Subject: Survey drone for our mapping and inspection crews

Hello,

Our crews map quarries and inspect power lines from places with no runway. We need an electric fixed-wing drone that takes off and lands vertically, then covers distance like an aeroplane. We would take 200 a year.

It must carry a 2 kg camera looking straight down. The largest measures 85 × 110 × 65 mm. Our cameras fasten by one 1/4-20 screw or four M3 screws on a 50 mm square, and need 12 V at up to 30 W. With 1 kg on board we want two hours in the air at about 80 km/h, and a top speed of 110 km/h. Ready to fly it should weigh 10 kg without a camera, so 12 kg at take-off. Our chargers take six-cell lithium packs and our fleet runs on 44.4 V; please stay with both.

Assembled, it must stay within 2.8 m of span and 0.65 m of height, to stand under the rack in our trailer. For the car it must come apart into pieces no longer than 1.35 m. One person should rig it in ten minutes with hand tools.

It will work from −10 to 45 °C, in dust and rain (IP54), and land on grass 50 mm high. Somebody standing in front of it must be able to cut all power without relying on the flight computer.

We are aiming at €2,500 for the bare airframe, without motors, electronics and batteries, and no more than €40,000 for tooling. How and where it is made is up to you.

Regards,
Head of field operations

---

**Two hours rules out hovering**

I begin with energy. Two six-cell 22 Ah packs in series give 44.4 V × 22 Ah = 977 Wh and weigh 3.9 kg. Hovering takes about 50 A, or 2.2 kW, so a plain multirotor would be down in 24 minutes at 90% discharge. The wing has to do the work.

Tilting rotors would save a motor of 0.3 kg, but each tilt joint becomes a mechanism that must not fail close to the ground. I take four fixed lift rotors and a fifth motor that pushes. Nothing tilts.

A span of 2.8 m would make each half wing, with its locating pin, 1.34 m long, right at the limit for the car. I settle on 2.5 m, with about 0.64 m² of wing. The longest piece is then 1.19 m.

Two booms under the wing carry the rotors at x ±390 mm, 750 mm apart fore and aft. A 16 inch disc then passes about 105 mm from the pod. The 14 inch pusher turns between the rear discs, about 27 mm clear of them, and its tip stays 74 mm above the ground.

The booms run on to an inverted-V tail. Carried up to a peak at 44°, it would reach 263 + 390 × tan 44° = 640 mm, which uses up the height limit. A flat top cuts it off at 555 mm.

**What the price does to the skins**

Each aircraft has 21 outer skins and hatches, or 4,200 a year. Glass sandwich would be lighter, but every hour of hand lay-up per skin costs 4,200 hours a year. Injection tools for a wing would swallow the tooling money. I form thin ASA sheet over simple tools, trim it and bond it. This asks for drafted sides and separate stiffening. Frames and ribs are laser-cut, varnished plywood, tubes are stock carbon, and awkward fairings are printed in ASA.

The price of this is mass. I estimate 11.2 kg with cables and no camera, so I size everything for about 13 kg.

The wing's upper skin is 0.7 mm thick and would ripple by itself. ASA expands in the sun and the carbon spar caps do not. Foam webs at 23 mm pitch leave strips about 21 mm wide, which buckle at 3.75 × (0.7/21)² = 0.42% strain. I estimate 0.34% from 35 K of sun and 4 g together. At a pitch of 40 mm they would buckle at 0.13%.

**Lift, push and steering**

Hover needs 13.2 × 9.81 / 4 = 32.4 N per rotor. The centre of gravity lies about 10 mm ahead of the rotors' middle, so a front rotor gives 33 N. That takes 0.83 N m, against 0.87 N m that the motor can hold. Glue, paint and heat can use up those 5%; then it takes a stronger motor. Peak thrust is 56 N, so thrust to weight is 4 × 56 / 129.5 = 1.73. Twelve-inch propellers would fit more easily, but ideal hover power rises as 16/12, by a third.

The pusher gives 15 N at 110 km/h. At 75% propeller efficiency that is 15 × 30.6 / 0.75 = 612 W, or 0.79 N m at 7,400 rpm, against 0.8 N m rated. Its 12 inch pitch advances at 38 m/s there, enough above the 30.6 m/s of flight.

At top speed the air presses with 572 Pa. If all of it acts on an aileron of 435 × 52 mm, the hinge moment is 12.9 N × 26 mm = 0.34 N m. Servo arm and horn are equally long, so the servo sees the same; it is rated at 0.6 N m. The ruddervators need less than half of that.

**Joints that come apart**

At 4 g each wing lifts 230 N, acting 580 mm from the centre; the pod's width carries the remaining tenth. Between the pod's ribs at 63.5 mm the joiner carries 230 × 0.517 = 119 N m. A 25 × 22 mm carbon tube has a section modulus of 614 mm³, which gives 194 MPa; a 20 × 17 tube would see 317 MPa. A 10 mm rear pin stops rotation, and a sprung stainless plate rises into a grooved stud to lock each wing without tools.

Each boom hangs on two M5 screws 140 mm apart. With only the front rotor pulling, the front screw takes 56 × 461/140 = 184 N. The tail, with the full 572 Pa on 0.075 m² per side, gives 43 N, and that puts 43 × 764/140 = 235 N on the rear one. A thin ASA roof should not carry that, so each screw passes a turned aluminium spool held between two plywood formers. They pass the load to four 3 mm carbon rods along the boom. The tail bends the boom most, by 43 N × 624 mm = 27 N m at the rear screw; over 30 mm of height that is 63 MPa in the rods. The motors stand on bent aluminium saddles bonded to the same rods.

The tail is drawn onto two 25 × 23 mm carbon tubes by hand nuts. The same tail load bends each tube by 12 N m, or 28 MPa.

The legs are 16 × 14 mm carbon tubes, splayed at 38° and clamped in aluminium blocks. Landing at 3 g puts 97 N on a foot. On a rear leg that is 12.7 N m at the clamp, or 76 MPa, and twice that if only two feet touch.

**Current, rain and balance**

At peak the motors draw 4 × 31 + 27 = 151 A. Each pack has a 180 A plug under the front hatch, followed by a 200 A solid-state switch. A latching pull knob opens that switch directly. Under the nose, an arm would have to pass between the front discs to reach it, with about 200 mm to each, and that can cost somebody a hand. The discs reach 165 − 203 = −38 mm, ahead of the nose, so the knob stands at −169 mm on a 16 × 14 mm carbon tube, glued into the lower shell and the nose frame. It is pulled, so a twig that pushes it doesn't stop the motors. Whether it disturbs the airspeed probe above it is to be tested. The power board feeds five motor controllers and four fused regulators, one of them for the camera's 12 V.

Leads cross each wing root and boom joint through floating connectors that mate as the parts go together. The tail's contacts are concentric. A 100 mm loop in the wing lets the boom socket be drawn out for wiring. Two silicone hoses join the pitot probe to its sensor.

The controllers are screwed to finned lids, four on the booms and one under the pod. The rear lids lie in the rotors' wash; the front ones reach only 33 mm under their discs, so their heat in a long hover is to be tested. Each lid squeezes its foam gasket from 1.5 to 1.05 mm. The hatches squeeze 3 mm foam to 2.17 mm, and mesh covers the vents.

The packs stand well forward to balance a 2 kg camera. Without it they slide 36 mm aft between padded stops.

**Building and mending it**

Legs, frames and trays go into the lower pod shell before the upper one closes it. Each wing is built up on its lower skin. Pod and wing sleeves cure in one jig, so that any wing fits any pod. Propellers go on last, after the direction checks. In service a controller comes out with its lid, a lift motor's screws are reached through a 32 mm plugged hole below, and the camera leaves through the belly on four screws.

**Against the brief**

The model still has the formed ASA skins; lighter ones are not in it yet.

- Mass: missed. I estimate 11.2 kg empty and 13.2 kg with 2 kg on board, before glue and paint. Held to 12 kg, it carries only 0.8 kg. This is what the formed skins cost. Reaching 10 kg would call for lighter skins, such as hand-laid glass sandwich, and what they save has yet to be worked out: would you pay for that labour, or accept 11.2 kg plus glue and paint?
- Camera: met for size, with room for 96 × 127 × 75 mm, and for both fixings. 2 kg is not shown: at 4 g it puts 80 N on the plywood plate and four grommets, whose strength has to be worked out, and it breaks the 12 kg limit. The supply is fused at 3 A, or 36 W. The 64 mm window may clip a wide lens; your lenses' angles decide whether it must grow.
- Two hours: to be tested. After two minutes of hover about 400 W remain, of which camera and electronics may take 40 W. At 60% drive efficiency the rest needs a lift-to-drag ratio near 12. Drag has to be worked out first, legs and stopped rotors included; above 10 N they need fairings.
- 110 km/h: to be tested; the pusher has almost no torque to spare. Drag above 15 N would call for a larger one.
- Packs and voltage: met, two six-cell packs at 44.4 V.
- Span 2.5 m of 2.8 m, height 0.56 m of 0.65 m, longest piece 1.19 m of 1.35 m: met.
- Grass: met standing level on firm ground, with 74 mm under the pusher. Touching down more than about 5° nose-up can dip a blade into the grass; the legs must grow unless landing tests stay below that.
- Rigging in ten minutes: to be tested. It takes two latches, four screws and two hand nuts.
- IP54: missed as drawn. The booms' open 2 mm drains admit the 1 mm wire that the 5 keeps out; they need mesh, and then the dust and spray tests.
- −10 to 45 °C: to be tested. On a still 45 °C day the skins may pass the 35 K I allowed and ripple, and the lift motors hover at 95% of their lasting torque. Bonded at 20 °C, the skins have only 10 K left for the sun: paler paint or closer webs must be worked out, and so must the packs' capacity at −10 °C.
- Power cut from in front: met. The knob stands 169 − 38 = 131 mm ahead of both front discs and about 310 mm from the nearest blade, and it works without the flight computer.
- Price and tooling: not costed, which must be done against €2,500 and €40,000 before release. Formed sheet, laser-cut plywood, stock tube and printed fairings serve it.

design.py (build123d, millimetres) builds the pieces and their assembly, and ends with product, the parts list, where each made piece names the folder of its shop programs. Part 1 of 4:

FILE: design.py
"""Compound-wing VTOL drone: x along the span (+x is the pilot's left), y aft from the nose, z up."""
import math
from functools import cache
from typing import NamedTuple

from build123d import *


GLUE, PAINT = 0.1, 0.08  # bond line; sanding stock and paint on a shell
SEAM = 0.085  # half the bond line between two half shells
SKIRT = 8  # how far a forming tool runs on past the parting
PLY, THIN_PLY = 3, 2
PRINT_WALL, SHEET = 1.35, 1.9  # printed walls; aluminium sheet
LAP = (12, 0.5)  # a strip inside each long seam, half on either shell
DRAFT = 0.03  # slope of a shell's sides at the parting
SIDES = {"left": 1, "right": -1}

# Pod: control sections (y, half width, height above and below the parting, fullness above and below)
POD_CAGE = (
    (3, 14, 14, 14, 2, 2), (6, 21, 20, 20, 2, 2), (17, 35, 31, 30, 2, 2), (52, 56, 48, 46, 2.1, 2.1),
    (125, 77, 73, 69, 2.2, 2.3), (220, 88, 91, 85, 2.3, 2.6), (320, 89, 101, 92, 2.6, 2.9), (430, 90, 104, 95, 3.2, 3),
    (540, 90, 99, 98, 3.5, 3), (640, 90, 87, 100, 3.4, 3), (725, 88, 72, 93, 3.1, 2.8), (790, 70, 58, 68, 2.7, 2.5),
    (860, 49, 44, 46, 2.3, 2.2), (920, 30, 29, 29, 2, 2))
POD_WALL, POD_FRONT = 1.2, POD_CAGE[0][0]
NOSE_Z, POD_RISE = 220, 2  # the parting rises aft by this angle
POD = Pos(0, 0, NOSE_Z) * Rot(POD_RISE, 0, 0)
VENT_LENGTH, VENT_WIDTH, VENT_PITCH = 28, 6.8, 11
VENT_Y = {1: 866, -1: 150}  # cooling air enters under the nose and leaves ahead of the pusher


class Hatch(NamedTuple):
    side: int
    front: float
    rear: float
    width: float
    radius: float
    end: float = 17  # width of the ledge at each end
    wall: float = 1.4
    ledge: float = 3.57  # depth of the gasket's seat
    gasket: float = 3


BATTERY_HATCH, AVIONICS_HATCH = Hatch(1, 190, 492, 131, 24), Hatch(1, 530, 780, 104, 20)
BELLY_HATCH = Hatch(-1, 538, 700, 136, 12, end=14)  # 127 x 134 clear
CAMERA_WINDOW_D, PANE = 64, 80  # in the belly hatch
HATCHES = (BATTERY_HATCH, AVIONICS_HATCH, BELLY_HATCH)
HATCH_PLAY = 0.4
HATCH_STUD_IN, HATCH_STUD_D, HATCH_STUD_LENGTH, RECEPTACLE_D = (14, 5), 4, 9, 6.2  # quarter-turn studs, from a hatch's side and the ledge's edge
LEDGE, RIM_LAP, RIM_WALL, RIM_SPACER = 4.5, 7, 0.9, 2
RAIL_IN, RAIL_END, RAIL_DEPTH, RAIL_FLOOR = 8, 12, 14, 61  # from a hatch's side and the ledge's edge

# Frames (front face) and trays (top face)
NOSE_FRAME_Y, LEG_FRAME_Y, MAIN_FRAME_Y, REAR_FRAME_Y, FIREWALL_Y = 235, 385, 528, 712, 893
MAIN_FRAME_TOP, BATTERY_TRAY_Z, AVIONICS_TRAY_Z = 315, 207, 255
POD_RIB_X, POD_RIB_JOINT_Z = 63.5, 285
TAB, TAB_X = 20, 45
# The packs stand forward, as for the full payload; without it they slide aft by TRIM
PACK, PACK_Y, TRIM = (60, 195, 78), 297.5, 36  # six cells, 22 Ah
PACK_X = PACK[0] / 2 + 0.1
STRAP_WIDTH, STRAP_THICK, STRAP_Y = 20, 1.5, (270, 350)
STOP, STOP_SCREWS, STOP_SCREW_IN, STOP_BAR = (63.5, 19.05, 1.6), 40, 11, (50, 7.938, 5)  # 3/4 inch angle; its tapped bar lies under the tray
PAD_THICK, PACK_TOLERANCE = 3, 5
STOP_Y = [PACK_Y + way * (PACK[1] / 2 + PAD_THICK) for way in (-1, 1)]
PLUG_BAR_Y, PLUG_BAR_HEIGHT, PLUG_BAR_TAB = 455, 30, 16
MAIN_PLUG, MAIN_PLUG_X, MAIN_PLUG_Y, MAIN_PLUG_Z, MAIN_PIN_X = (40, 18, 28), 26, 442, 296, 10  # a QS10 for each pack, under the battery hatch
MAIN_SWITCH, MAIN_SWITCH_AT = (60, 40, 16), (0, 495)
BOARD, BOARD_CORNER, BOARD_Y, BOARD_HOLES, STANDOFF = (90, 74, 2), 3, 588.5, (80, 64), 8
BOARD_Z, TERMINAL_HEIGHT, XT60_PITCH = AVIONICS_TRAY_Z + STANDOFF, 6, 7.2
# Screw terminals for ring lugs: M5 on plus and M4 on minus, so that no lead fits the wrong pole
BOARD_TERMINALS = {"battery+": (7, -29), "second battery+": (20.5, -29), "battery-": (-7, -29), "second battery-": (-20.5, -29),
                   "left+": (37, -21.5), "left-": (37, -8), "right+": (-37, -21.5), "right-": (-37, -8)}
# Keyed plugs: JST XH for the autopilot's 5 V (three poles for its reserve), VH for the servos' 7.4 V, PH for the radio's 12 V, Micro-Fit 3.0 for the payload's
BOARD_PLUGS = {"pusher": (0, -15), "right servos": (-30, 31), "autopilot": (-20.5, 32), "reserve": (-9.5, 32), "left servos": (10, 31), "radio": (19.5, 32), "payload": (29, 33)}
AUTOPILOT, AUTOPILOT_AT = (39, 54, 18), (-18, 675)
RADIO, RADIO_AT = (30, 50, 13), (23, 675)
AIRSPEED, AIRSPEED_AT = (18, 20, 10), (0, 158)
EAR, EAR_THICK = 4, 2  # from a unit's case to its screws
# The plate passes the belly opening; its screws stand beside a payload of up to 96 x 127 x 75, in line with that opening
PAYLOAD_PLATE, DAMPER_PITCH, DAMPER_Y, POST = (124, 108), (110, 92), 622, (8, 12)
DAMPER, DAMPER_LIP, DAMPER_SQUEEZE = (12, 8, 5), 3.5, 0.4  # a grommet: lips, waist and bore
PAYLOAD_SOCKET, PAYLOAD_SOCKET_AT = (10.2, 5.2, 9), (32, 636)  # XT30
DATA_SOCKET, DATA_SOCKET_AT = (18.2, 5.2, 9), (6, 636)  # JST GH, 12 poles
PAYLOAD_Z = AVIONICS_TRAY_Z - PLY - POST[1] - DAMPER_LIP
POD_CONTROLLER_Y, SEAT, SEAT_CORNER, SEAT_LAP = 810, (38, 84, 6), 7.5, 5  # on the keel
BUTTON_Y, BUTTON_Z, BUTTON_HEAD, BUTTON_TUBE_LENGTH = -160, 182, 17, 385  # the front discs reach y -38
ANTENNA_X, ANTENNA_Y = -42, (475, 272)  # under the belly, behind and ahead of the front legs and a quarter wave (83) clear of them
SMA_D, SMA_PITCH, SMA_LENGTH = IN / 4, IN / 36, 9
PILOT, TAPPING_CLEAR, UNIT_HOLE = 1.7, 2.5, 2.9  # for 2.2 mm tapping screws, and M2.5
TEE_NUT, BROACHING_NUT, INSERT = (2.5, 3.6, 2.6, 7.5, 0.6), (3, 4.2, 1.5, 5.6, 1.5), (3.5, 2.5, 4)  # thread, barrel and its length, flange and its thickness

# Legs
FOOT_X, FOOT_R, LEG_D, LEG_SPLAY = 175, 11, 16, 38
CLAMP, CLAMP_HOLES, CLAMP_SLIT = (31.75, 40, 19.05), (23, 28), 1  # 1 1/4 x 3/4 inch bar
CLAMP_AXIS, CLAMP_FLOOR, CLAMP_FLOOR_HOLE = CLAMP[2] / 2, 2, 13
CLAMP_JAW = CLAMP_AXIS + CLAMP_SLIT / 2
CLAMP_WAIST, CLAMP_FLUTE = 19, 19.05  # a flute in each side, between the screws
LEGS = {"front": (LEG_FRAME_Y, 1, 228), "rear": (REAR_FRAME_Y + PLY, -1, 250)}  # frame's face, the side it lies on, length

# Probe
PROBE_D, PROBE_BORE, PROBE_FROM, PROBE_TO, CORE_D, STATIC_Z, NIPPLE_Z = 6.35, 4.35, -8, 78, 2, 55, -14
CORE_BORE, CORE_FROM, NIPPLE_LENGTH = 1.2, -30, 10
CORE_LENGTH = PROBE_TO + 2 - CORE_FROM
PROBE = POD * Pos(0, POD_FRONT - GLUE, 0) * Rot(90, 0, 0)

# Wing: control stations (x, chord inside the skin, share of the section's thickness)
WING_CAGE = ((90, 323, 1), (300, 301, 1), (550, 276, 1), (800, 251, 1), (950, 235, 1), (1060, 210, 1), (1140, 186, 1),
             (1195, 160, 1), (1225, 132, 1), (1242, 98, 0.7), (1250, 58, 0.02))
SKIN, WING_SKIN = 0.9, {1: 0.7, -1: 0.9}  # of tail and root fairings; of the wing's curved top and flat underside, which webs back all over
WING_ROOT, ROOT_GAP, INCIDENCE = 100, 0.3, 2
TOP_SLOPE, FLAT_SLOPE = 0.19, math.tan(math.radians(INCIDENCE))  # the underside is flat, and level
# Control points of the section (share of the chord ahead of the trailing edge, height): 12% thick, 3.5% camber
WING_FOIL = {1: ((1, 0), (1, 0.04), (0.84, 0.115), *((f, f * TOP_SLOPE) for f in (0.55, 0.28))),
             -1: ((1, 0), (1, 0.02), *((f, f * FLAT_SLOPE) for f in (0.97, 0.91, 0.84)))}
WING_Y, WING_Z = 718, 286  # trailing edge
WING = Pos(0, WING_Y, WING_Z)
CHORD_PLANE = WING * Rot(-INCIDENCE, 0, 0)
# Places in the wing's section (y, z from the trailing edge)
JOINER, JOINER_D, JOINER_BORE, JOINER_LENGTH, SLEEVE_D = (-205, 16.3), 25, 22, 900, 27.2
REAR_PIN, PIN_D, PIN_FROM, PIN_LENGTH, PIN_SLEEVE_D = (-85, 9), 10, 62, 100, 12
ROOT_PLUG, ROOT_PINS, BOOM_PLUG_Y, BOOM_PINS = (-142, 12), 15, -133, 8
STUD, STUD_D, GROOVE_D = (-255, 21), 6, 3.6
LATCH, LATCH_TRAVEL, LATCH_PIN_Z, LATCH_FOOT_Z, LATCH_TOP_Z = (12, 1.9), 2, 12, 8.5, 39
LATCH_SPRING = dict(wire=0.5, outer=4, active_coils=6, free_length=8.5, fitted_length=7)
FAIRING_FACE, FAIRING_PLATE, FAIRING_SPLIT = WING_ROOT - ROOT_GAP, 2.4, -176
LATCH_X = FAIRING_FACE - FAIRING_PLATE - 1.1
LATCH_DRAINS = (((LATCH_X, STUD[0]), 2), ((92, -236), 4))  # place and size: under the spring, and in the fairing's floor
WEB_FROM, WEB_TO, CAP = (WING_ROOT + PLY + GLUE + 0.1, -188), (1180, -108), (12, 0.8)
YOKE, STRINGER_DEPTH, NOSE_TAPE = 5, 6, (8.5, 0.3, 1140)  # the tape: reach from the leading edge, thickness, outer end
HARDPOINT, HARDPOINT_Y = (22.225, 12.7, 14), (-232, -92)  # 7/8 x 1/2 inch bar; two M5, 140 apart
DB_SHELL, DA_SHELL = (53, 38.4, 47), (39.1, 24.7, 33.3)  # D-sub shells B (17W2) and A (7W2): flange, insert and screws
PLUG_WIDTH, ROOT_HOOD, BOOM_HOOD, FLOAT, PLUG_FLOOR, PLUG_POCKET = 12.5, (10, 8), (12, 13), 0.9, 6, 3  # each socket floats on its bushes
ROOT_SOCKET_X = FAIRING_FACE - 3.5
ROOT_PAD, WING_PAD_SIZE, LEAD_NOTCH = (23, 65), (HARDPOINT[0], 46), 10.8  # the notch reaches so far inboard of the boom socket's middle
BOOM_PAD_FACE, BOOM_PAD_BACK, BOOM_PAD_RECESS, ROOT_PAD_LAND = (32, 51), (20, 44), 0.95, 1.7


class Gasket(NamedTuple):
    width: float  # of its opening
    length: float
    rim: float
    thick: float


# Closed-cell foam, squeezed by 25 to 40% when the joint is home, at the root also when the wing stands out against its latch
ROOT_GASKET, BOOM_GASKET, SINK_GASKET = Gasket(13, 53.5, 3, 3), Gasket(22, 41.3, 2.5, 3), Gasket(27, 62, 2.5, 1.5)
RECEIVER, RECEIVER_AT, WELL, WELL_SCREWS = (36, 36, 12), (560, -81), (56, 42, 7), (47, 30)  # 170 from the nearest power lead

# Booms: control sections as for the pod
BOOM_CAGE = (
    (108, 2, 2, 2, 2, 2), (108.5, 11, 11, 9, 2.2, 2), (115, 24, 23, 17, 2.6, 2.2), (136, 35, 27, 22, 3, 2.4),
    (185, 35, 27, 23, 3, 2.4), (235, 28, 26, 23, 3, 2.4), *((y, 27, 26, 23, 3, 2.4) for y in (290, 360, 450, 560, 670, 760, 830)),
    (880, 32, 27, 23, 3, 2.4), (925, 35, 27, 23, 3, 2.4), (965, 27, 25, 20, 2.7, 2.3),
    *((y, 13.8, 13.8, 13.8, 2, 2) for y in (1000, 1016, 1026, 1034)))
BOOM_X, BOOM_Z, BOOM_TOP, BOOM_WALL, BOOM_END = 390, 263, 21.8, 1, 1030
BOOM_CEILING = BOOM_TOP - BOOM_WALL
LAP_RUN = {POD_CAGE: (40, 885), BOOM_CAGE: (128, 962)}  # of the seam strips
ROTOR_Y = {"front": 165, "rear": 915}
ROTOR_ANGLE = {"front": -59, "rear": 50}
FORMER_Y, NOSE_FORMER_Y, TUBE_FORMER_Y, SINK_Y = (445, 700), 232, 970, (375, 765)
SINK, SINK_BASE, FIN, FIN_X = (34, 80), 2, (1.2, 4), (4.6, 10.5, 16.4)
SINK_SCREWS, CONTROLLER, CONTROLLER_SCREWS, CONTROLLER_WINDOW = 74, (26, 54, 12), 36, SINK_GASKET[:2]
SINK_SEAT_DEPTH = BOOM_WALL + 0.05  # from a heat sink down to its gasket's seat
DRAIN_D, DRAIN_Y = 2, (210, 375, 585, 765)  # under the motor leads, the controllers and the plug
MOUNT_LENGTH, MOUNT_BEND, SPACER_D, MOUNT_BORE, ACCESS_D = 46, 2, 34, 12, 32
LEAD_SLOT, LEAD_SLOT_AT, LEAD_SEAL, SEAL_SQUEEZE = (13.4, 13, 4), 36, (10, 8.4, 3), 0.9
LONGERON_D, LONGERON_FROM, LONGERON_LENGTH = 3, 140, 800
LOCK_WASHER = (9, 5.3, 0.6)
PILLAR_D, PILLAR_SPIGOT_D, PILLAR_FLANGE_D, PILLAR_LENGTH, PILLAR_GRIP = 13, 10, 19, 46, 19
PILLAR_FLANGE, PILLAR_FOOT, PILLAR_WINDOW = 2, 41.5, ((12.75, 1.5), 11.5, 21, 4)  # the lower flange starts so far down
PILLAR_TOP = WING_Z - SEAM + GLUE - BOOM_Z


class Motor(NamedTuple):
    d: float
    stack: float  # of the stator
    teeth: int
    tooth: float  # its width
    poles: int
    shaft: float
    bearing: float  # outside diameter; 5 wide
    circle: float  # of the four screws in the base
    screw: float
    seat: float  # height of the propeller's seat


LIFT_MOTOR, PUSHER_MOTOR = Motor(58, 14, 18, 2, 24, 6, 13, 25, 3, 32), Motor(50, 30, 12, 3.6, 14, 8, 16, 30, 4, 64)
LIFT_HUB, PUSHER_HUB, HUB_PILOT, HUB_SCREWS, HUB_THREAD, PROP_CAP = (24, 6), (26, 12), 4, 12, 5, (20, 1.9)
# A lift rotor gives 32 N at 6050 rpm (0.8 N m, a hover at 13 kg) and 56 N at 8000; the pusher gives 15 N at 7400 rpm and 110 km/h
# Blades: (radius, chord, thickness, share of the pitch's angle); 16 x 8 and 14 x 12 inch
LIFT_PITCH, PUSHER_PITCH = 8 * IN, 12 * IN
LIFT_BLADE = ((5, 15, 4, 0), (18, 17, 4, 0.1), (36, 29, 4, 0.55), (62, 41, 4, 1), (95, 42, 3.5, 1), (130, 36, 2.8, 1),
              (165, 26, 2, 1), (190, 14, 1.3, 1), (203, 3, 0.6, 1))
PUSHER_BLADE = ((6, 15, 8, 0), (20, 17, 7, 0.25), (42, 26, 5.5, 0.85), (70, 32, 4.2, 1), (100, 30, 3.2, 1), (130, 24, 2.4, 1),
                (155, 17, 1.7, 1), (171, 10, 1.2, 1), (178, 4, 0.6, 1))
PUSHER_Z = 252
PUSHER_MOUNT, PUSHER_MOUNT_CIRCLE, PUSHER_MOUNT_ARM = (52, 3.04), 57, 8  # its screws stand outside the motor
PUSHER_MOUNT_PITCH = PUSHER_MOUNT_CIRCLE / math.sqrt(2)
PUSHER = Pos(0, FIREWALL_Y + PLY + PUSHER_MOUNT[1], PUSHER_Z) * Rot(-90, 0, 0)

# Tail
TUBE_D, TUBE_BORE, TUBE_FROM, TUBE_TO = 25, 23, 930, 1146
COUPLING_THREAD, COUPLING_PITCH, THREAD_LENGTH = 27, 1.5, 12
COUPLING_BORE, COUPLING_SEAT, COUPLING_NOSE, NECK_D, NECK_LENGTH, COLLAR, SHANK = 15, 19, 15, 20, 13, (24.4, 3), 28
HAND_NUT = (32, 19)
LOCK_RING, LOCK_GROOVE = (18, 1.5), 2  # an O-ring under the nut's lip, squeezed by a fifth, keeps it from shaking loose
FOOT_Y, FOOT_LENGTH = TUBE_TO + THREAD_LENGTH + COLLAR[1] + NECK_LENGTH, 170
KNEE = Vector(95, 1383, 547.5)  # trailing edge, where the flat top turns down
TAIL_SWEEP, TOP_CHORD, FOOT_CHORD, TAIL_TAPER, TAIL_SLOPE_REAR, TAIL_HALF = 6, 155, 141, 0.034, 0.1, 7.5
TAIL_SLOPE = math.degrees(math.atan2(KNEE.Z - BOOM_Z, BOOM_X - KNEE.X))
TAIL_RUN = math.hypot(KNEE.Z - BOOM_Z, BOOM_X - KNEE.X)
PANEL = Rot(0, TAIL_SLOPE, 0) * Rot(0, 0, -TAIL_SWEEP)  # x runs down the trailing edge
TAIL, TAIL_TOP = Pos(KNEE) * PANEL, Pos(0, KNEE.Y, KNEE.Z)
PANEL_FROM, PANEL_TO, SPIGOT, TAIL_WEB_Y = 36, 392, 10, -94.7
TOP_HALF, TAIL_PIN_Y, TAIL_PIN_D, TAIL_PIN_SEAT = 73, (-115, -58), 5, 15
TAIL_PIN_LENGTH = 2 * (TOP_HALF + TAIL_PIN_SEAT)
TAIL_SPAR, TAIL_SPAR_FROM = (8, 6, 390), 20  # a carbon tube from knee to foot
TAIL_SPAR_Y = TAIL_WEB_Y - THIN_PLY / 2 - GLUE - TAIL_SPAR[0] / 2


class Surface(NamedTuple):
    length: float
    chord: float
    top: float  # angles of its two faces
    bottom: float
    throw: float
    cover: float  # height of the servo cover's seat
    way: int  # the servo's shaft points this way along the hinge
    skin: float


AILERON = Surface(435, 52, math.degrees(math.atan(TOP_SLOPE)) + INCIDENCE, 0, 20, -SEAM - WING_SKIN[-1] - 0.4, 1, WING_SKIN[1])
RUDDERVATOR = Surface(PANEL_TO - PANEL_FROM - 2, 38, *[math.degrees(math.atan(TAIL_SLOPE_REAR))] * 2, 25, -TAIL_HALF - 0.3, -1, SKIN)
AILERON_X, RUDDERVATOR_X, END_GAP, HINGE_GAP = 867.5, (PANEL_FROM + PANEL_TO) / 2, 1, 2.4
FACING, HORN_THICK, HORN_FOOT, STRIP = 0.5, 1.5, 18, (7, 0.2)
CRANK, ROD_CENTRES, BALL_OFFSET, LINK_LENGTH = 20, 46, 3, 14  # arm and horn are of one length: a parallelogram
SERVO, SERVO_SHAFT_IN, SERVO_GAP = (32, 30, 10), 7, 4
LUG, LUGS = (5.4, 1.3), ((19.5, 0), (-19.5, 10), (-19.5, -10))  # width and thickness; holes from the case's middle
TRAY, TRAY_RADIUS, TRAY_SCREWS, COVER_THICK, LEAD_WAY = (60, 34, 11.5), 3.2, (53, 22), 1, 9
TRAY_OFFSET = (-SERVO_GAP - SERVO[0] / 2, SERVO[1] / 2 - SERVO_SHAFT_IN)  # of its middle from the arm
AILERON_ENDS = [AILERON_X + way * (AILERON.length / 2 + END_GAP) for way in (-1, 1)]
BOOM_RIB = HARDPOINT[0] / 2 + GLUE + PLY / 2
RIBS = {  # x, thickness
    "Root rib": (WING_ROOT + 0.1 + PLY / 2, PLY), "Pin rib": (PIN_FROM + PIN_LENGTH - 3, THIN_PLY),
    "Inner boom rib": (BOOM_X - BOOM_RIB, PLY), "Outer boom rib": (BOOM_X + BOOM_RIB, PLY),
    "Joiner rib": (JOINER_LENGTH / 2 + 0.5 + THIN_PLY / 2, THIN_PLY), "Aileron rib": (AILERON_ENDS[0] - 1.2, THIN_PLY),
    "Servo rib": (AILERON_X + TRAY_OFFSET[0] - TRAY[0] / 2 - GLUE - THIN_PLY / 2, THIN_PLY), "Tip rib": (AILERON_ENDS[1] + 1.2, THIN_PLY)}
RIB_FACE = {name: x - thick / 2 - GLUE for name, (x, thick) in RIBS.items()}
RIB_BACK = {name: x + thick / 2 + GLUE for name, (x, thick) in RIBS.items()}
YOKES = {"Root yoke": WEB_FROM[0], "Joiner yoke": RIB_FACE["Joiner rib"] - YOKE}  # x of the inner face


def web_y(x):
    return WEB_FROM[1] + (WEB_TO[1] - WEB_FROM[1]) * (x - WEB_FROM[0]) / (WEB_TO[0] - WEB_FROM[0])


def spanwise(skin, y, start, end):
    return skin, (start, y), (end, y)


def swept(ahead, end):
    return 0, *[(x, web_y(x) - ahead) for x in (RIB_BACK["Joiner rib"], end)]


# Such a strip buckles at 0.42% of strain; 35 K of sun against the carbon caps and 4 g together give 0.34%
PITCH, NECK, AFT_LINE, FORE_LINE, SWEPT_LINE = 23, 3.5, -78, -220, 28  # a neck runs on through a notch in each rib
PAST_PAD, LEAD_WINDOW, LEAD_WINDOW_X = WEB_FROM[0] + PLUG_FLOOR + 1, (30, 9, 4), (486, 727)  # the leads to receiver and servo cross web C
FOAM_WEBS = {  # the skin that it lies on (0: both), then (x, y) of both ends
    "Foam web A": spanwise(0, -31, WEB_FROM[0], RIB_FACE["Aileron rib"]), "Foam web B": spanwise(0, AFT_LINE, WEB_FROM[0], 1190),
    "Foam web C": spanwise(0, AFT_LINE - PITCH, WEB_FROM[0], 1165), "Foam web D": spanwise(0, AFT_LINE - 2 * PITCH, RIB_BACK["Outer boom rib"], 855),
    "Foam web E": spanwise(0, AFT_LINE - 3 * PITCH, RIB_BACK["Outer boom rib"], 550), "Foam web F": spanwise(0, AFT_LINE - 4 * PITCH, PAST_PAD, 240),
    "Foam web G": spanwise(0, 2 * JOINER[0] - FORE_LINE, 255, YOKES["Joiner yoke"] - GLUE), "Foam web H": spanwise(0, FORE_LINE, WEB_FROM[0], RIB_FACE["Joiner rib"]),
    "Foam web I": spanwise(0, FORE_LINE - PITCH, WEB_FROM[0], RIB_FACE["Joiner rib"]), "Foam web J": spanwise(0, FORE_LINE - 2 * PITCH, WEB_FROM[0], RIB_FACE["Joiner rib"]),
    "Foam web K": spanwise(0, FORE_LINE - 3 * PITCH, WEB_FROM[0], 300), "Foam web L": swept(SWEPT_LINE, 1175), "Foam web M": swept(SWEPT_LINE + PITCH, 1130),
    "Foam web N": swept(SWEPT_LINE + 2 * PITCH, RIB_FACE["Tip rib"]), "Foam web O": swept(SWEPT_LINE + 3 * PITCH, 900),
    **{f"{half} sleeve strip": spanwise(skin, JOINER[0], RIB_BACK["Pin rib"], RIB_FACE["Inner boom rib"]) for half, skin in (("Upper", 1), ("Lower", -1))}}
# In the loom's bay, pairs of plywood stringers take their place, and the service loop lies between them
STRINGERS = {f"{half} {line} stringer": spanwise(skin, AFT_LINE - k * PITCH, PAST_PAD, RIB_FACE["Inner boom rib"])
             for line, k in (("middle", 3), ("rear", 2)) for half, skin in (("Upper", 1), ("Lower", -1))}
STIFFENERS = FOAM_WEBS | STRINGERS
LOOP_X, LOOP_Y, LOOP_Z = (195, 232, 269, 305), (-114, -160), (8.8, 13.4, 17.3)  # 100 of slack, by which the boom socket comes out to be wired


# ---------------------------------------------------------------- curves and lofts

def tan(degrees):
    return math.tan(math.radians(degrees))


def cos(degrees):
    return math.cos(math.radians(degrees))


def cage_row(cage, t):
    """The section at t (0 to 1) of the cubic B-spline that a cage of control sections spans."""
    spans = len(cage) - 3
    knots = [0] * 3 + [k / spans for k in range(spans + 1)] + [1] * 3
    first = min(int(t * spans), spans - 1)
    rows = [list(row) for row in cage[first:first + 4]]
    for level in (1, 2, 3):
        for j in range(3, level - 1, -1):
            share = (t - knots[first + j]) / (knots[first + j + 4 - level] - knots[first + j])
            rows[j] = [a + (b - a) * share for a, b in zip(rows[j - 1], rows[j])]
    return rows[3]


def solve(rising, value):
    """Where between 0 and 1 a rising function has this value."""
    low, high = 0, 1
    for _ in range(36):
        t = (low + high) / 2
        low, high = (t, high) if rising(t) < value else (low, t)
    return t


def cage_at(cage, station):
    return solve(lambda t: cage_row(cage, t)[0], station)


def lines(*points):
    return [Edge.make_line(a, b) for a, b in zip(points, points[1:])]


def hull_ring(cage, t, side, inset, slide=False):
    """Points round the upper (1) or lower (-1) half of a section, inset square to the surface; slide lets it move along y into a closed nose."""
    def ring(at):
        y, half, up, down, n_up, n_down = cage_row(cage, at)
        high, n = (up, n_up) if side > 0 else (down, n_down)
        for k in range(17):
            c, s = math.cos(k * math.pi / 16), abs(math.sin(k * math.pi / 16))
            r = (abs(c) ** n + s ** n) ** (-1 / n)
            yield Vector((half - DRAFT * high * r * s) * r * c, y, high * r * s), Vector(math.copysign(abs(c) ** (n - 1), c) / half, 0, s ** (n - 1) / high).normalized()

    here = list(ring(t))
    slopes = [(b - a).dot(normal) / (b.Y - a.Y) for (a, normal), (b, _) in zip(here, ring(t + 1e-5))]
    mean = sum(slopes) / len(slopes)
    shift = slide * inset * mean / math.hypot(1, mean)
    points = [p + normal * (shift * s - inset * math.hypot(1, s)) for (p, normal), s in zip(here, slopes)]
    return [Vector(p.X, p.Y + shift, side * (p.Z + SEAM * (cage is POD_CAGE))) for p in points]


def arch(points, across):
    """The curve through half a section, which leaves and meets the parting with its draft."""
    step, lean = (points[1] - points[0]).length, Vector(-math.copysign(DRAFT, points[0].X), 0, 0)
    return Edge.make_spline(points, [(lean + Vector(across) * way) * step for way in (1, -1)], parameters=list(range(len(points))), scale=False)


def stations(cage, per_span=3):
    count = per_span * (len(cage) - 3)
    return [k / count for k in range(count + 1)]


@cache
def hull(cage, side, inset, skirt):
    """Half of the pod or of a boom as a solid, which runs past the parting by a drafted skirt."""
    sections = []
    for t in stations(cage):
        points = hull_ring(cage, t, side, inset, slide=cage is BOOM_CAGE)
        foot = [p + Vector(math.copysign(0.06 * skirt, p.X), 0, -side * skirt) for p in (points[-1], points[0])]
        sections.append(Wire([arch(points, (0, 0, side)), *lines(points[-1], *foot, points[0])]))
    if cage is POD_CAGE:
        return Solid.make_loft(sections)
    nose, middle, tail = (Solid.make_loft(run) for run in (sections[:13], sections[12:37], sections[36:]))
    return nose.fuse(middle, tail, glue=True)


def hull_layer(cage, places, side, depth, thick):
    """A layer that follows half a hull's surface, about the parting."""
    sections = []
    for t in places:
        outer, inner = (hull_ring(cage, t, side, inset) for inset in (depth, depth + thick))
        sections.append(Wire([arch(outer, (0, 0, side)), *lines(outer[-1], inner[-1]), arch(inner[::-1], (0, 0, side)), *lines(inner[0], outer[0])]))
    return Solid.make_loft(sections)


def pod_skin(side, depth, thick):
    return hull_layer(POD_CAGE, stations(POD_CAGE), side, depth, thick)


def upright_ring(cage, y, side, inset):
    """Half a section in the upright plane at y; the pod's own sections lean with its parting."""
    ring_at = lambda at: hull_ring(cage, cage_at(cage, at), side, inset)
    if cage is not POD_CAGE:
        return ring_at(y)
    return [(POD * Pos(ring_at(y / cos(POD_RISE) + p.Z * tan(POD_RISE))[k])).position for k, p in enumerate(ring_at(y))]


def bulkhead(cage, y, wall, thick=PLY):
    """The face (x, z) that fits inside a hull from y on, less the bond line, and passes between its seam strips."""
    rings = {side: [upright_ring(cage, at, side, wall + GLUE) for at in (y, y + thick)] for side in (1, -1)}
    corners = [ring[0] for pair in rings.values() for ring in pair]
    half, middle = min(p.X for p in corners), sum(p.Z for p in corners) / 4
    inner = lambda pair: min(pair, key=lambda p: math.hypot(p.X, p.Z - middle))
    face = Face(Wire([arch([Vector(half, middle), *(Vector(p.X, p.Z) for p in map(inner, list(zip(*pair))[1:-1])), Vector(-half, middle)], (0, side, 0))
                      for side, pair in rings.items()]))
    if not LAP_RUN[cage][0] < y < LAP_RUN[cage][1]:
        return face
    between = min(p.X for at in (y, y + thick) for p in lap_edge(cage, at, wall + LAP[1] + 2.5 * GLUE))
    return face & Face.make_rect(2 * between, 1000)


def lap_edge(cage, y, inset):
    """Three points across the left seam of a hull."""
    lower, upper = (arch(hull_ring(cage, cage_at(cage, y), side, inset), (0, 0, side)) for side in (-1, 1))
    reach = lambda edge: edge.position_at(LAP[0] / 2, position_mode=PositionMode.LENGTH)
    return reach(lower), (lower @ 0 + upper @ 0) / 2, reach(upper)


@cache
def make_seam_strip(cage, wall, side):
    if side < 0:
        return handed(make_seam_strip(cage, wall, 1), side)
    start, end = (cage_at(cage, y) for y in LAP_RUN[cage])
    sections = []
    for k in range(41):
        outer, inner = (lap_edge(cage, cage_row(cage, start + (end - start) * k / 40)[0], wall + 1.5 * GLUE + depth) for depth in (0, LAP[1]))
        sections.append(Wire(lines(*outer, *inner[::-1], outer[0])))
    return Solid.make_loft(sections)


def pod_point(x, y, side, inset=0.0):
    edge = arch(hull_ring(POD_CAGE, cage_at(POD_CAGE, y), side, inset), (0, 0, side))
    return edge @ solve(lambda t: -(edge @ t).X, -x)


@cache
def on_pod(y, side, x=0.0):
    """A place on the pod's back (1) or keel (-1), with z pointing out."""
    at, across, along = (pod_point(x + dx, y + dy, side) for dx, dy in ((0, 0), (0.05, 0), (0, 0.05)))
    return POD * Plane(at, x_dir=across - at, z_dir=(across - at).cross(along - at) * side).location


def half_foil(cage, grow, rear=0.0, forward=1.0):
    """Five Bezier points (y, z) from the nose, and the end of the straight that follows them, grown outward."""
    points = [Vector(p) for p in (*cage, (0, 0))]
    normals = [Vector(a.Y - b.Y, b.X - a.X).normalized() for a, b in zip(points, points[1:])]
    mitres = [(a + b) / (1 + a.dot(b)) for a, b in zip(normals[:1] + normals, normals)]
    moved = [(p.X + grow * forward * m.X, p.Y + grow * m.Y + SEAM) for p, m in zip(points, mitres)]
    return [*moved, (rear, SEAM + (grow - rear * normals[-1].X) / normals[-1].Y)]


def foil_edges(points):
    return [Edge.make_bezier(*points[:5]), *lines(*points[4:])]


def skin_section(outer, inner, place):
    """A skin's section between two half foils."""
    outer, inner = ([place(*p) for p in foil] for foil in (outer, inner))
    return Wire([*foil_edges(outer), *lines(outer[-1], inner[-1]), *foil_edges(inner), *lines(inner[0], outer[0])])


def closed_foil(top, bottom, place):
    upper, lower = ([place(foil[0][0], 0), *(place(y, side * z) for y, z in foil[1:])] for foil, side in ((top, 1), (bottom, -1)))
    return Wire([*foil_edges(upper), *lines(upper[-1], lower[-1]), *foil_edges(lower)])


def foil_height(foil, y):
    """Height of half a section at y."""
    (y0, z0), (y1, z1) = foil[4:]
    if y > y0:
        return z0 + (z1 - z0) * (y - y0) / (y1 - y0)
    bezier = lambda t, axis: sum(math.comb(4, k) * t ** k * (1 - t) ** (4 - k) * foil[k][axis] for k in range(5))
    return bezier(solve(lambda t: bezier(t, 0), y), 1)


def wing_foil(t, side, grow, rear=0.0, forward=1.0):
    _, chord, share = cage_row(WING_CAGE, t)
    return half_foil([(-f * chord, h * chord * share) for f, h in WING_FOIL[side]], grow, rear, forward)


def level(y, z):
    """From the chord plane to the level of the wing's underside."""
    return y * cos(INCIDENCE) + z * cos(90 - INCIDENCE), z * cos(INCIDENCE) - y * cos(90 - INCIDENCE)


def wing_ceiling(x, y):
    """Height of the upper skin's inside above the trailing edge."""
    return foil_height([level(*p) for p in wing_foil(cage_at(WING_CAGE, x), 1, 0)], y)


def wing_floor(x, y):
    """The same for the lower skin, which rises only at the nose."""
    return foil_height([level(u, -z) for u, z in wing_foil(cage_at(WING_CAGE, x), -1, 0)], y)


def wing_section(x, grow, rear=0.0):
    t = cage_at(WING_CAGE, x)
    return Face(closed_foil(wing_foil(t, 1, grow, rear), wing_foil(t, -1, grow, rear), lambda y, z: Vector(level(y, z))))


def wing_skin(half):
    """The upper or lower skin of the left wing, about its chord plane."""
    sections = []
    for t in stations(WING_CAGE, 4):
        (x, chord, _), (ahead, shorter, _) = cage_row(WING_CAGE, t), cage_row(WING_CAGE, t + 1e-5)
        outer = wing_foil(t, half, WING_SKIN[half], forward=math.hypot(1, (chord - shorter) / (ahead - x)))
        sections.append(skin_section(outer, wing_foil(t, half, 0), lambda y, z: Vector(x, y, half * z)))
    return Solid.make_loft(sections)


def tail_foil(chord, grow, rear=0.0):
    """Symmetric, 15 thick at every chord."""
    return half_foil([(-chord, 0), (-chord, 3.4), (-0.87 * chord, 7.6), *((y, -y * TAIL_SLOPE_REAR) for y in (-74, -52))], grow, rear)


def panel_chord(x):
    return TOP_CHORD - TAIL_TAPER * x


def tail_section(chord, grow, rear, place):
    return closed_foil(*[tail_foil(chord, grow, rear)] * 2, place)


def panel_section(x, grow, rear=0.0):
    """Across the left tail panel, from the knee's origin."""
    return PANEL * tail_section(panel_chord(x), grow, rear, lambda y, z: Vector(x, y, z))


def slab(x, y, z):
    """A box from its limits along each axis."""
    return Solid.make_box(x[1] - x[0], y[1] - y[0], z[1] - z[0], Plane((x[0], y[0], z[0])))


def drilled(holes):
    """Cylinders for (place, diameter, depth): the drill starts at the place and runs against its z."""
    return [Solid.make_cylinder(d / 2, depth, Plane(at).offset(-depth)) for at, d, depth in holes]


def grid(pitch_x, pitch_y, x=0.0, y=0.0):
    return [(x + i * pitch_x / 2, y + j * pitch_y / 2) for i in (1, -1) for j in (1, -1)]


def bolt_circle(motor):
    return grid(*[motor.circle / math.sqrt(2)] * 2)


def handed(piece, side):
    """The left piece, or its mirror image for the right."""
    return piece if side > 0 else mirror(piece, Plane.YZ)


def plate(sketch, thick):
    """A flat piece, about its middle plane."""
    with BuildPart() as piece:
        extrude(sketch, amount=thick / 2, both=True, dir=(0, 0, 1))
    return piece.part


def turned(*outline):
    """A round piece from its half section (radius, z)."""
    with BuildPart() as piece:
        with BuildSketch(Plane.XZ):
            Polygon(*outline, align=None)
        revolve(axis=Axis.Z)
    return piece.part


@cache
def make_tube(d, bore, length, lead_in=0.0):
    with BuildPart() as piece:
        with BuildSketch():
            Circle(d / 2)
            if bore:
                Circle(bore / 2, mode=Mode.SUBTRACT)
        extrude(amount=length)
        if lead_in:
            chamfer(piece.edges().filter_by(GeomType.CIRCLE).group_by(SortBy.RADIUS)[-1], lead_in)
    return piece.part


# ---------------------------------------------------------------- pod

def leg_places():
    """For each leg: its foot, with z up the leg; the side that its frame lies on; its length."""
    return [(Pos(side * FOOT_X, face - way * (CLAMP_AXIS + SHEET + GLUE), FOOT_R) * Rot(0, -side * LEG_SPLAY, 0), way, length)
            for face, way, length in LEGS.values() for side in SIDES.values()]


def clamp_places():
    """On the leg plate, with y along the leg."""
    return [foot * Pos(0, way * CLAMP_AXIS, length + CLAMP_FLOOR - CLAMP[1] / 2) * Rot(0, 0, 90 - way * 90) * Rot(90, 0, 0) for foot, way, length in leg_places()]


def clamp_screws():
    return [at * Pos(x, y, -SHEET) * Rot(180, 0, 0) for at in clamp_places() for x, y in grid(*CLAMP_HOLES)]


def switch_place():
    """On a tube ahead of the nose, so that the hand stays ahead of both front discs."""
    return Pos(0, BUTTON_Y, BUTTON_Z) * Rot(90, 0, 0)


def keel_sink_place():
    return on_pod(POD_CONTROLLER_Y, -1) * Pos(0, 0, 0.2)


def antenna_places():
    return [on_pod(y, -1, ANTENNA_X) for y in ANTENNA_Y]


def hatch_fasteners(hatch):
    """A stud in each corner; the belly hatch's wide ends have one in the middle too."""
    pitch = hatch.width - 2 * HATCH_STUD_IN[0], hatch.rear - hatch.front - 2 * (hatch.end - HATCH_STUD_IN[1])
    corners = grid(*pitch, y=(hatch.front + hatch.rear) / 2)
    return [on_pod(y, hatch.side, x) for x, y in corners + [(0, y) for _, y in corners[:2]] * (hatch is BELLY_HATCH)]


def hatch_outline(hatch, across=0.0, along=0.0):
    """(middle, width, length, corner radius) of a hatch's opening, drawn in by so much at its sides and ends."""
    return (0, (hatch.front + hatch.rear) / 2), hatch.width - 2 * across, hatch.rear - hatch.front - 2 * along, hatch.radius - across


def windows(*outlines):
    """A sketch of rounded windows."""
    with BuildSketch() as sketch:
        for middle, width, length, radius in outlines:
            with Locations(middle):
                if width == length == 2 * radius:
                    Circle(radius)
                elif radius:
                    RectangleRounded(width, length, radius)
                else:
                    Rectangle(width, length)
    return sketch.sketch


def round_window(middle, d):
    return middle, d, d, d / 2


def gasket_room(gasket, middle=(0, 0), play=0.15):
    """The window that a gasket lies in."""
    out = gasket.rim + play
    return middle, gasket.width + 2 * out, gasket.length + 2 * out, 1 + out


def gasket_face(gasket):
    with BuildSketch() as sketch:
        add(windows(gasket_room(gasket, play=0)))
        RectangleRounded(gasket.width, gasket.length, 1, mode=Mode.SUBTRACT)
    return sketch.sketch


@cache
def make_gasket(gasket):
    return plate(gasket_face(gasket), gasket.thick)


def pod_windows(side):
    vents = [((k * VENT_PITCH, VENT_Y[side]), VENT_WIDTH, VENT_LENGTH, 3.3) for k in (-1, 0, 1)]
    notches = [((way * PUSHER_MOUNT_PITCH / 2, FIREWALL_Y + 22), PUSHER_MOUNT_ARM + 3, 32, 3.3) for way in (1, -1)]  # pass the pusher mount's arms and its key
    seat = [((0, POD_CONTROLLER_Y), SEAT[0] + 3 * GLUE, SEAT[1] + 3 * GLUE, SEAT_CORNER)] * (side < 0)
    return [hatch_outline(hatch) for hatch in HATCHES if hatch.side == side] + vents + notches + seat


def pod_holes(side):
    """Sleeves and looms pass the upper shell."""
    if side > 0:
        loom = [((ROOT_PLUG[0] + k * ROOT_PINS, ROOT_PLUG[1]), 9) for k in (-1, 0, 1)]
        holes = [(WING * Pos(way * WING_ROOT, *at) * Rot(0, way * 90, 0), d, 40)
                 for way in SIDES.values() for at, d in ((JOINER, SLEEVE_D + 0.3), (REAR_PIN, PIN_SLEEVE_D + 0.2), *loom)]
    else:
        holes = [(foot * Pos(0, 0, 155) * Rot(180, 0, 0), LEG_D + 0.5, 55) for foot, _, _ in leg_places()]
        holes += [(Pos(0, 0, BUTTON_Z) * Rot(90, 0, 0), LEG_D + 0.3, 90), *[(at * Pos(0, 0, 3), 6.5, 8) for at in antenna_places()]]
    return [(POD.inverse() * at, d, depth) for at, d, depth in holes]


@cache
def make_pod_shell(side):
    with BuildPart() as shell:
        add(pod_skin(side, 0, POD_WALL))
        extrude(windows(*pod_windows(side)), amount=120, dir=(0, 0, side), mode=Mode.SUBTRACT)
        add(drilled(pod_holes(side)), mode=Mode.SUBTRACT)
    return shell.part


def hatch_holes(hatch, d):
    return [(POD.inverse() * at * Pos(0, 0, 2), d, 10) for at in hatch_fasteners(hatch)]


def pod_layer(hatch, outside, inside, depth, thick, hole):
    """What lies between two outlines of a layer that follows the pod's surface."""
    with BuildPart() as layer:
        extrude(Pos(0, 0, hatch.side) * windows(outside), amount=120, dir=(0, 0, hatch.side))
        if inside:
            extrude(windows(inside), amount=125, dir=(0, 0, hatch.side), mode=Mode.SUBTRACT)
        add(pod_skin(hatch.side, depth, thick), mode=Mode.INTERSECT)
        if hole:
            add(drilled(hatch_holes(hatch, hole)), mode=Mode.SUBTRACT)
    return layer.part


CAMERA_WINDOW = round_window((0, (BELLY_HATCH.front + BELLY_HATCH.rear) / 2), CAMERA_WINDOW_D)
PANE_DEPTH, PANE_THICK = BELLY_HATCH.wall + 0.15, 0.9
STUD_HOLE, RECEPTACLE_HOLE = HATCH_STUD_D + 0.5, RECEPTACLE_D + 2 * GLUE
STUD_WASHER = 0.06  # by which a stud's squeezed sealing washer stands out of its head


def make_hatch(hatch):
    return pod_layer(hatch, hatch_outline(hatch, HATCH_PLAY, HATCH_PLAY), CAMERA_WINDOW if hatch is BELLY_HATCH else None, 0.0, hatch.wall, STUD_HOLE)


def rail_x(hatch):
    return hatch.width / 2 - RAIL_IN

@cache
def make_hatch_rail(hatch):
    """Keeps a long side of a hatch on its gasket from stud to stud"""
    start, end = hatch.front + hatch.end + RAIL_END, hatch.rear - hatch.end - RAIL_END
    crown = [pod_point(rail_x(hatch) + THIN_PLY / 2, start + (end - start) * k / 8, hatch.side, hatch.wall + GLUE) for k in range(9)]
    floor = RAIL_FLOOR if hatch is BATTERY_HATCH else 0
    with BuildSketch() as sketch:
        with BuildLine():
            top = Spline(*[(p.Y, p.Z) for p in crown])
            Polyline(top @ 1, *[(p.Y, hatch.side * max(abs(p.Z) - depth, floor)) for p, depth in zip(crown[::-2], (6, RAIL_DEPTH, RAIL_DEPTH, RAIL_DEPTH, 6))], top @ 0)
        make_face()
    return plate(sketch.sketch, THIN_PLY)


def make_camera_pane():
    """The payload looks down through it"""
    return pod_layer(BELLY_HATCH, (CAMERA_WINDOW[0], PANE, PANE, 0), None, PANE_DEPTH, PANE_THICK, 0)


def make_vent_mesh(side):
    """Lets air through the slots, and keeps spray and dust out."""
    with BuildPart() as mesh:
        extrude(windows(((0, VENT_Y[side]), 38, 38, 2)), amount=120, dir=(0, 0, side))
        add(pod_skin(side, POD_WALL + 0.05, 0.3), mode=Mode.INTERSECT)
    return mesh.part


def rim_outline(hatch):
    return *hatch_outline(hatch, -RIM_LAP, -RIM_LAP)[:3], 0


def make_hatch_rim(hatch):
    """The ledge that is bonded under a hatch's opening"""
    return pod_layer(hatch, rim_outline(hatch), hatch_outline(hatch, LEDGE, hatch.end), hatch.ledge, RIM_WALL, RECEPTACLE_HOLE)


RIM_SPACER_DEPTH = POD_WALL + 0.195


def make_rim_spacer(hatch):
    """Sinks the ledge of a hatch for its thick gasket"""
    return pod_layer(hatch, rim_outline(hatch), hatch_outline(hatch), RIM_SPACER_DEPTH, RIM_SPACER, 0)


def make_hatch_gasket(hatch):
    """Foam tape on the ledge."""
    return pod_layer(hatch, hatch_outline(hatch, 0.8, 0.8), hatch_outline(hatch, LEDGE - 0.3, LEDGE - 0.3), hatch.ledge - hatch.gasket - 0.01, hatch.gasket, 0)


def make_sink_seat():
    """Holds the pusher's controller in the keel, with its fins in the airstream."""
    face = POD.inverse() * keel_sink_place()
    with BuildPart() as seat:
        extrude(windows(((0, POD_CONTROLLER_Y), SEAT[0] + 2 * SEAT_LAP, SEAT[1] + 2 * SEAT_LAP, 6)), amount=-100)
        add(hull(POD_CAGE, -1, POD_WALL + GLUE, SKIRT), mode=Mode.INTERSECT)
        extrude(windows(((0, POD_CONTROLLER_Y), *SEAT[:2], SEAT_CORNER)), amount=-100)
        add(face * slab((-50, 50), (-80, 80), (-SEAT[2], 0)), mode=Mode.INTERSECT)
        extrude(face * windows(((0, 0), *CONTROLLER_WINDOW, 2), *[round_window((0, way * SINK_SCREWS / 2), INSERT[0]) for way in (1, -1)]),
                amount=10, both=True, mode=Mode.SUBTRACT)
        extrude(face * windows(gasket_room(SINK_GASKET)), amount=SINK_SEAT_DEPTH, both=True, mode=Mode.SUBTRACT)
    return seat.part.transform_shape(Plane(face).forward_transform)


def frame_plate(y, top, *openings):
    """A pod frame, cut off at a height"""
    with BuildSketch() as sketch:
        add(bulkhead(POD_CAGE, y, POD_WALL + 0.11 * (y == FIREWALL_Y)))
        with Locations((0, top)):
            Rectangle(200, 200, align=(Align.CENTER, Align.MIN), mode=Mode.SUBTRACT)
        add(windows(*openings), mode=Mode.SUBTRACT)
    return plate(sketch.sketch, PLY)


def clamp_holes(y, d):
    return [round_window((at.position.X, at.position.Z), d) for at in clamp_screws() if abs(at.position.Y - y) < 2 * PLY]


def make_leg_plate(end):
    """Ties a pair of clamps, so that the legs' moments meet in metal."""
    holes = clamp_holes(LEGS[end][0], 3.4)
    inner, *outer = sorted(middle for middle, *_ in holes if middle[0] > 0)
    outer.sort(key=lambda middle: middle[1])
    x, z = (sum(values) / 4 for values in zip(inner, *outer))
    with BuildSketch() as sketch:
        Polygon(*outer, *[(-x, z) for x, z in outer[::-1]], align=None)
        offset(amount=6)
        add(windows(*holes, *[round_window((way * x, z), 20) for way in (1, -1)],
                    ((0, z), 2 * inner[0] - 14, 26, 7)), mode=Mode.SUBTRACT)
    return plate(sketch.sketch, SHEET)


def tab_slots(tray_z):
    return [((way * TAB_X, tray_z - PLY / 2), TAB + 2 * GLUE, PLY + 2 * GLUE, 0) for way in (1, -1)]


def make_nose_frame():
    return frame_plate(NOSE_FRAME_Y, BATTERY_TRAY_Z - PLY - GLUE, round_window((0, BUTTON_Z), LEG_D + 2 * GLUE), *[((way * 31, 179), 36, 28, 12) for way in (1, -1)])


def make_leg_frame():
    return frame_plate(LEG_FRAME_Y, BATTERY_TRAY_Z - PLY - GLUE, ((0, 176), 42, 26, 7), *clamp_holes(LEG_FRAME_Y, 6.2))


def make_main_frame():
    return frame_plate(MAIN_FRAME_Y, MAIN_FRAME_TOP, *tab_slots(BATTERY_TRAY_Z), *tab_slots(AVIONICS_TRAY_Z),
                       ((0, 175), 110, 38, 16), ((0, 229), 110, 26, 10), ((0, 281), 108, 38, 10),
                       *[((way * POD_RIB_X, POD_RIB_JOINT_Z + 20), PLY + 2 * GLUE, 40, 0) for way in (1, -1)])


@cache
def make_pod_rib():
    """Hangs the main frame and both trays on the wing's two sleeves"""
    front, rear, low, deck = MAIN_FRAME_Y - GLUE, MAIN_FRAME_Y + PLY + GLUE, BATTERY_TRAY_Z + GLUE, AVIONICS_TRAY_Z + GLUE
    in_wing = lambda at: (WING_Y + at[0], WING_Z + at[1])
    with BuildSketch() as sketch:
        Polygon((500, low), (front, low), (front, POD_RIB_JOINT_Z + GLUE), (rear, POD_RIB_JOINT_Z + GLUE), (rear, deck), (620, deck), (645, 285), (645, 308),
                (rear, 320), (502, 320.5), (494, 311), (PLUG_BAR_Y - 5, 311), (PLUG_BAR_Y - 5, 280), align=None)
        add(windows(round_window(in_wing(JOINER), SLEEVE_D + 2 * GLUE), round_window(in_wing(REAR_PIN), PIN_SLEEVE_D + 2 * GLUE),
                    (in_wing(ROOT_PLUG), 44, 18, 6), round_window((503, 260), 32), round_window((477, 291), 24), ((576, 272), 70, 16, 6),
                    ((PLUG_BAR_Y + PLY / 2, MAIN_PLUG_Z), PLY + 2 * GLUE, PLUG_BAR_TAB + 2 * GLUE, 0)), mode=Mode.SUBTRACT)
    return plate(sketch.sketch, PLY)


def make_plug_bar():
    """Holds both battery sockets in the hatch's opening"""
    with BuildSketch() as sketch:
        Rectangle(2 * POD_RIB_X - PLY - 2 * GLUE, PLUG_BAR_HEIGHT)
        Rectangle(2 * POD_RIB_X + PLY, PLUG_BAR_TAB)
        add(windows(*[((way * MAIN_PLUG_X, 0), MAIN_PLUG[0] + 2 * GLUE, MAIN_PLUG[1] + 2 * GLUE, 2) for way in (1, -1)]), mode=Mode.SUBTRACT)
    return plate(sketch.sketch, PLY)


def make_rear_frame():
    return frame_plate(REAR_FRAME_Y, AVIONICS_TRAY_Z - PLY - GLUE, ((0, 238), 44, 19, 8), ((0, 166), 34, 10, 4),
                       *[round_window((way * 58, 226), 28) for way in (1, -1)], *clamp_holes(REAR_FRAME_Y, 6.2))


PHASE_R = 15  # the pusher's leads leave its base this far under the shaft


def make_firewall():
    nuts = [round_window(at, BROACHING_NUT[1]) for at in grid(PUSHER_MOUNT_PITCH, PUSHER_MOUNT_PITCH, y=PUSHER_Z)]
    return frame_plate(FIREWALL_Y, 400, round_window((0, PUSHER_Z), 41), *nuts)


def make_pusher_mount():
    """Goes on the motor at the bench, and on the firewall from behind."""
    with BuildSketch() as sketch:
        Circle(PUSHER_MOUNT[0] / 2)
        with PolarLocations(0, 2, 45, 180):
            SlotCenterToCenter(PUSHER_MOUNT_CIRCLE, PUSHER_MOUNT_ARM)
        add(windows(round_window((0, 0), 14), ((0, PHASE_R), 10.6, 4, 1.9), *[round_window(at, 4.5) for at in bolt_circle(PUSHER_MOTOR)],
                    *[round_window(at, 3.4) for at in grid(PUSHER_MOUNT_PITCH, PUSHER_MOUNT_PITCH)]), mode=Mode.SUBTRACT)
    return plate(sketch.sketch, PUSHER_MOUNT[1])


def ear_holes(size, at):
    return [(at[0], at[1] + way * (size[1] / 2 + EAR)) for way in (1, -1)]


def make_battery_tray():
    """Carries the packs between their sliding stops, the main switch and the airspeed sensor."""
    with BuildSketch() as sketch:
        edge = ((16, 136), (64, 196), (69, 255), (69, 365), (66, MAIN_FRAME_Y - GLUE))
        Polygon(*edge, *[(-x, y) for x, y in edge[::-1]], align=None)
        with Locations(*[(way * TAB_X, MAIN_FRAME_Y) for way in (1, -1)]):
            Rectangle(TAB, 2 * PLY)
        slots = [((x, y + way * STOP_SCREW_IN + TRIM / 2), 3.4, TRIM + PACK_TOLERANCE + 3.4, 1.6) for y, way in zip(STOP_Y, (-1, 1)) for x in (-STOP_SCREWS / 2, STOP_SCREWS / 2)]
        add(windows(*slots, *[((way * (PACK_X + PACK[0] / 2 + 1.5), y), 5, STRAP_WIDTH + 0.4, 0) for way in (1, -1) for y in STRAP_Y],
                    *[((way * 28, y), 42, 60, 10) for way in (1, -1) for y in (276, 346)], *[((way * 45, y), 24, length, 8) for way in (1, -1) for y, length in ((213, 30), (440, 84))],
                    ((0, 208), 20, 42, 8), ((0, 428), 20, 56, 8), (MAIN_SWITCH_AT, 44, 28, 8),
                    *[round_window(at, TEE_NUT[1]) for at in ear_holes(MAIN_SWITCH, MAIN_SWITCH_AT) + ear_holes(AIRSPEED, AIRSPEED_AT)]), mode=Mode.SUBTRACT)
    return plate(sketch.sketch, PLY)


def stop_holes(top, d):
    return [(Pos(way * STOP_SCREWS / 2, STOP_SCREW_IN, top), d, top + 3) for way in (1, -1)]


@cache
def make_battery_stop():
    """Two thumb screws clamp it anywhere along the tray's slots, which sets the balance."""
    length, leg, wall = STOP
    with BuildPart() as stop:
        with BuildSketch(Plane.YZ):
            Polygon((0, 0), (leg, 0), (leg, wall), (wall, wall), (wall, leg), (0, leg), align=None)
        extrude(amount=length / 2, both=True)
        add(drilled(stop_holes(wall, 3.4)), mode=Mode.SUBTRACT)
    return stop.part


@cache
def make_stop_bar():
    """Tapped M3"""
    with BuildPart() as bar:
        with Locations((0, STOP_SCREW_IN)):
            Box(*STOP_BAR, align=(Align.CENTER, Align.CENTER, Align.MIN))
        add(drilled(stop_holes(STOP_BAR[2], 3)), mode=Mode.SUBTRACT)
    return bar.part


@cache
def make_stop_pad():
    return plate(windows(((0, 0), STOP[0] - 2, STOP[1] - 2, 2)), PAD_THICK)


def make_avionics_tray():
    """Carries the power board, autopilot and radio."""
    with BuildSketch() as sketch:
        edge = ((68, MAIN_FRAME_Y + PLY + GLUE), (68, REAR_FRAME_Y + 2 * PLY))
        Polygon(*edge, *[(-x, y) for x, y in edge[::-1]], align=None)
        with Locations(*[(way * TAB_X, MAIN_FRAME_Y + PLY) for way in (1, -1)]):
            Rectangle(TAB, 2 * PLY)
        add(windows(((0, BOARD_Y), 60, 70, 8),
                    *[(at, size[0] + 2 * GLUE, size[1] + 2 * GLUE, 1) for at, size in ((PAYLOAD_SOCKET_AT, PAYLOAD_SOCKET), (DATA_SOCKET_AT, DATA_SOCKET))],
                    *[round_window(at, 3.4) for at in grid(*BOARD_HOLES, y=BOARD_Y) + grid(*DAMPER_PITCH, y=DAMPER_Y)],
                    *[round_window(at, TEE_NUT[1]) for at in ear_holes(RADIO, RADIO_AT)]), mode=Mode.SUBTRACT)
    return plate(sketch.sketch, PLY)


def make_payload_plate():
    """At the bench it takes a 1/4-20 camera screw, or four M3 on a 50 mm square."""
    with BuildSketch() as sketch:
        RectangleRounded(*PAYLOAD_PLATE, 8)
        add(windows(round_window((0, 0), 6.6), *[round_window(at, 3.4) for at in grid(50, 50)], *[round_window(at, DAMPER[1]) for at in grid(*DAMPER_PITCH)],
                    *[((way * 42, 0), 24, 36, 6) for way in (1, -1)], *[((0, way * 39), 34, 14, 6) for way in (1, -1)]), mode=Mode.SUBTRACT)
    return plate(sketch.sketch, PLY)


def make_power_board():
    with BuildPart() as board:
        with BuildSketch():
            RectangleRounded(BOARD[0], BOARD[1], BOARD_CORNER)
            with Locations(*grid(*BOARD_HOLES)):
                Circle(1.6, mode=Mode.SUBTRACT)
        extrude(amount=BOARD[2])
    return board.part


def make_autopilot_pad():
    """Damps the inertial sensors"""
    return plate(windows(((0, 0), AUTOPILOT[0] - 2, AUTOPILOT[1] - 2, 4)), PAD_THICK)


@cache
def make_leg_clamp():
    """The leg ends on its floor."""
    with BuildPart() as clamp:
        Box(*CLAMP, align=(Align.CENTER, Align.CENTER, Align.MIN))
        with Locations((0, 0, CLAMP_AXIS)):
            Cylinder(CLAMP_FLOOR_HOLE / 2, CLAMP[1], rotation=(90, 0, 0), mode=Mode.SUBTRACT)
            with Locations((0, -CLAMP_FLOOR)):
                Cylinder(LEG_D / 2, CLAMP[1], rotation=(90, 0, 0), mode=Mode.SUBTRACT)
            Box(CLAMP[0], CLAMP[1], CLAMP_SLIT, align=(Align.MIN, Align.CENTER, Align.CENTER), mode=Mode.SUBTRACT)
        with Locations((0, -CLAMP[1] / 2, CLAMP_AXIS)):
            Cone(LEG_D / 2 - 0.6, LEG_D / 2 + 1.4, 2, rotation=(90, 0, 0), mode=Mode.SUBTRACT)
        with Locations(*grid(*CLAMP_HOLES)):
            Cylinder(3 / 2, 2 * CLAMP[2], mode=Mode.SUBTRACT)
            Cylinder(3.4 / 2, 2 * CLAMP_JAW, mode=Mode.SUBTRACT)
        with GridLocations(CLAMP_WAIST + CLAMP_FLUTE, 0, 2, 1):
            Cylinder(CLAMP_FLUTE / 2, 2 * CLAMP[2], mode=Mode.SUBTRACT)
    return clamp.part


CORE_SEAT, PROBE_SEAT, CHAMBER_D = CORE_D / 2 + 0.05, 6.4 / 2, 4.4
NOSE_CAP = ((CORE_SEAT, -22), (5.7, -22), (6, -21.7), (6, 0), (14, 0), (14, 0.4), (10.5, 1.9), (5.5, 3.2), (4.5, 5), (PROBE_SEAT + 0.3, 5), (PROBE_SEAT, 4.7),
            (PROBE_SEAT, PROBE_FROM), (CHAMBER_D / 2, PROBE_FROM), (CHAMBER_D / 2, -18), (CORE_SEAT, -18))
PROBE_TIP = ((CORE_SEAT, -5), (PROBE_BORE / 2 - 0.25, -5), (PROBE_BORE / 2 - 0.05, -4.8), (PROBE_BORE / 2 - 0.05, 0), (PROBE_D / 2, 0), (PROBE_D / 2, 3),
             (2.6, 7), (1.5, 10), (CORE_SEAT, 10))


def make_nose_cap():
    """Holds the probe; static air comes down the tube into its chamber and leaves by the nipple."""
    with BuildPart() as cap:
        add(turned(*NOSE_CAP))
        add(drilled(nipple_hole()), mode=Mode.SUBTRACT)
    return cap.part


def nipple_hole():
    return [(Pos(6, 0, NIPPLE_Z) * Rot(0, 90, 0), 2 * CORE_SEAT, 6)]


def static_holes():
    return [(Rot(0, 0, angle) * Pos(PROBE_D / 2, 0, STATIC_Z - PROBE_FROM) * Rot(0, 90, 0), 1, 2) for angle in (0, 90, 180, 270)]


def make_probe_tube():
    with BuildPart() as tube:
        add(make_tube(PROBE_D, PROBE_BORE, PROBE_TO - PROBE_FROM))
        add(drilled(static_holes()), mode=Mode.SUBTRACT)
    return tube.part


def make_probe_tip():
    return turned(*PROBE_TIP)


def make_button_bush():
    """Bonded into its tube, it takes the stop's thread"""
    bore = LEG_D / 2 - 1
    return turned((6, 0), (LEG_D / 2, 0), (LEG_D / 2, -BUTTON_HEAD), (bore - 0.05, -BUTTON_HEAD), (bore - 0.05, -BUTTON_HEAD - 12),
                  (5, -BUTTON_HEAD - 12), (5, -BUTTON_HEAD), (6, -BUTTON_HEAD))
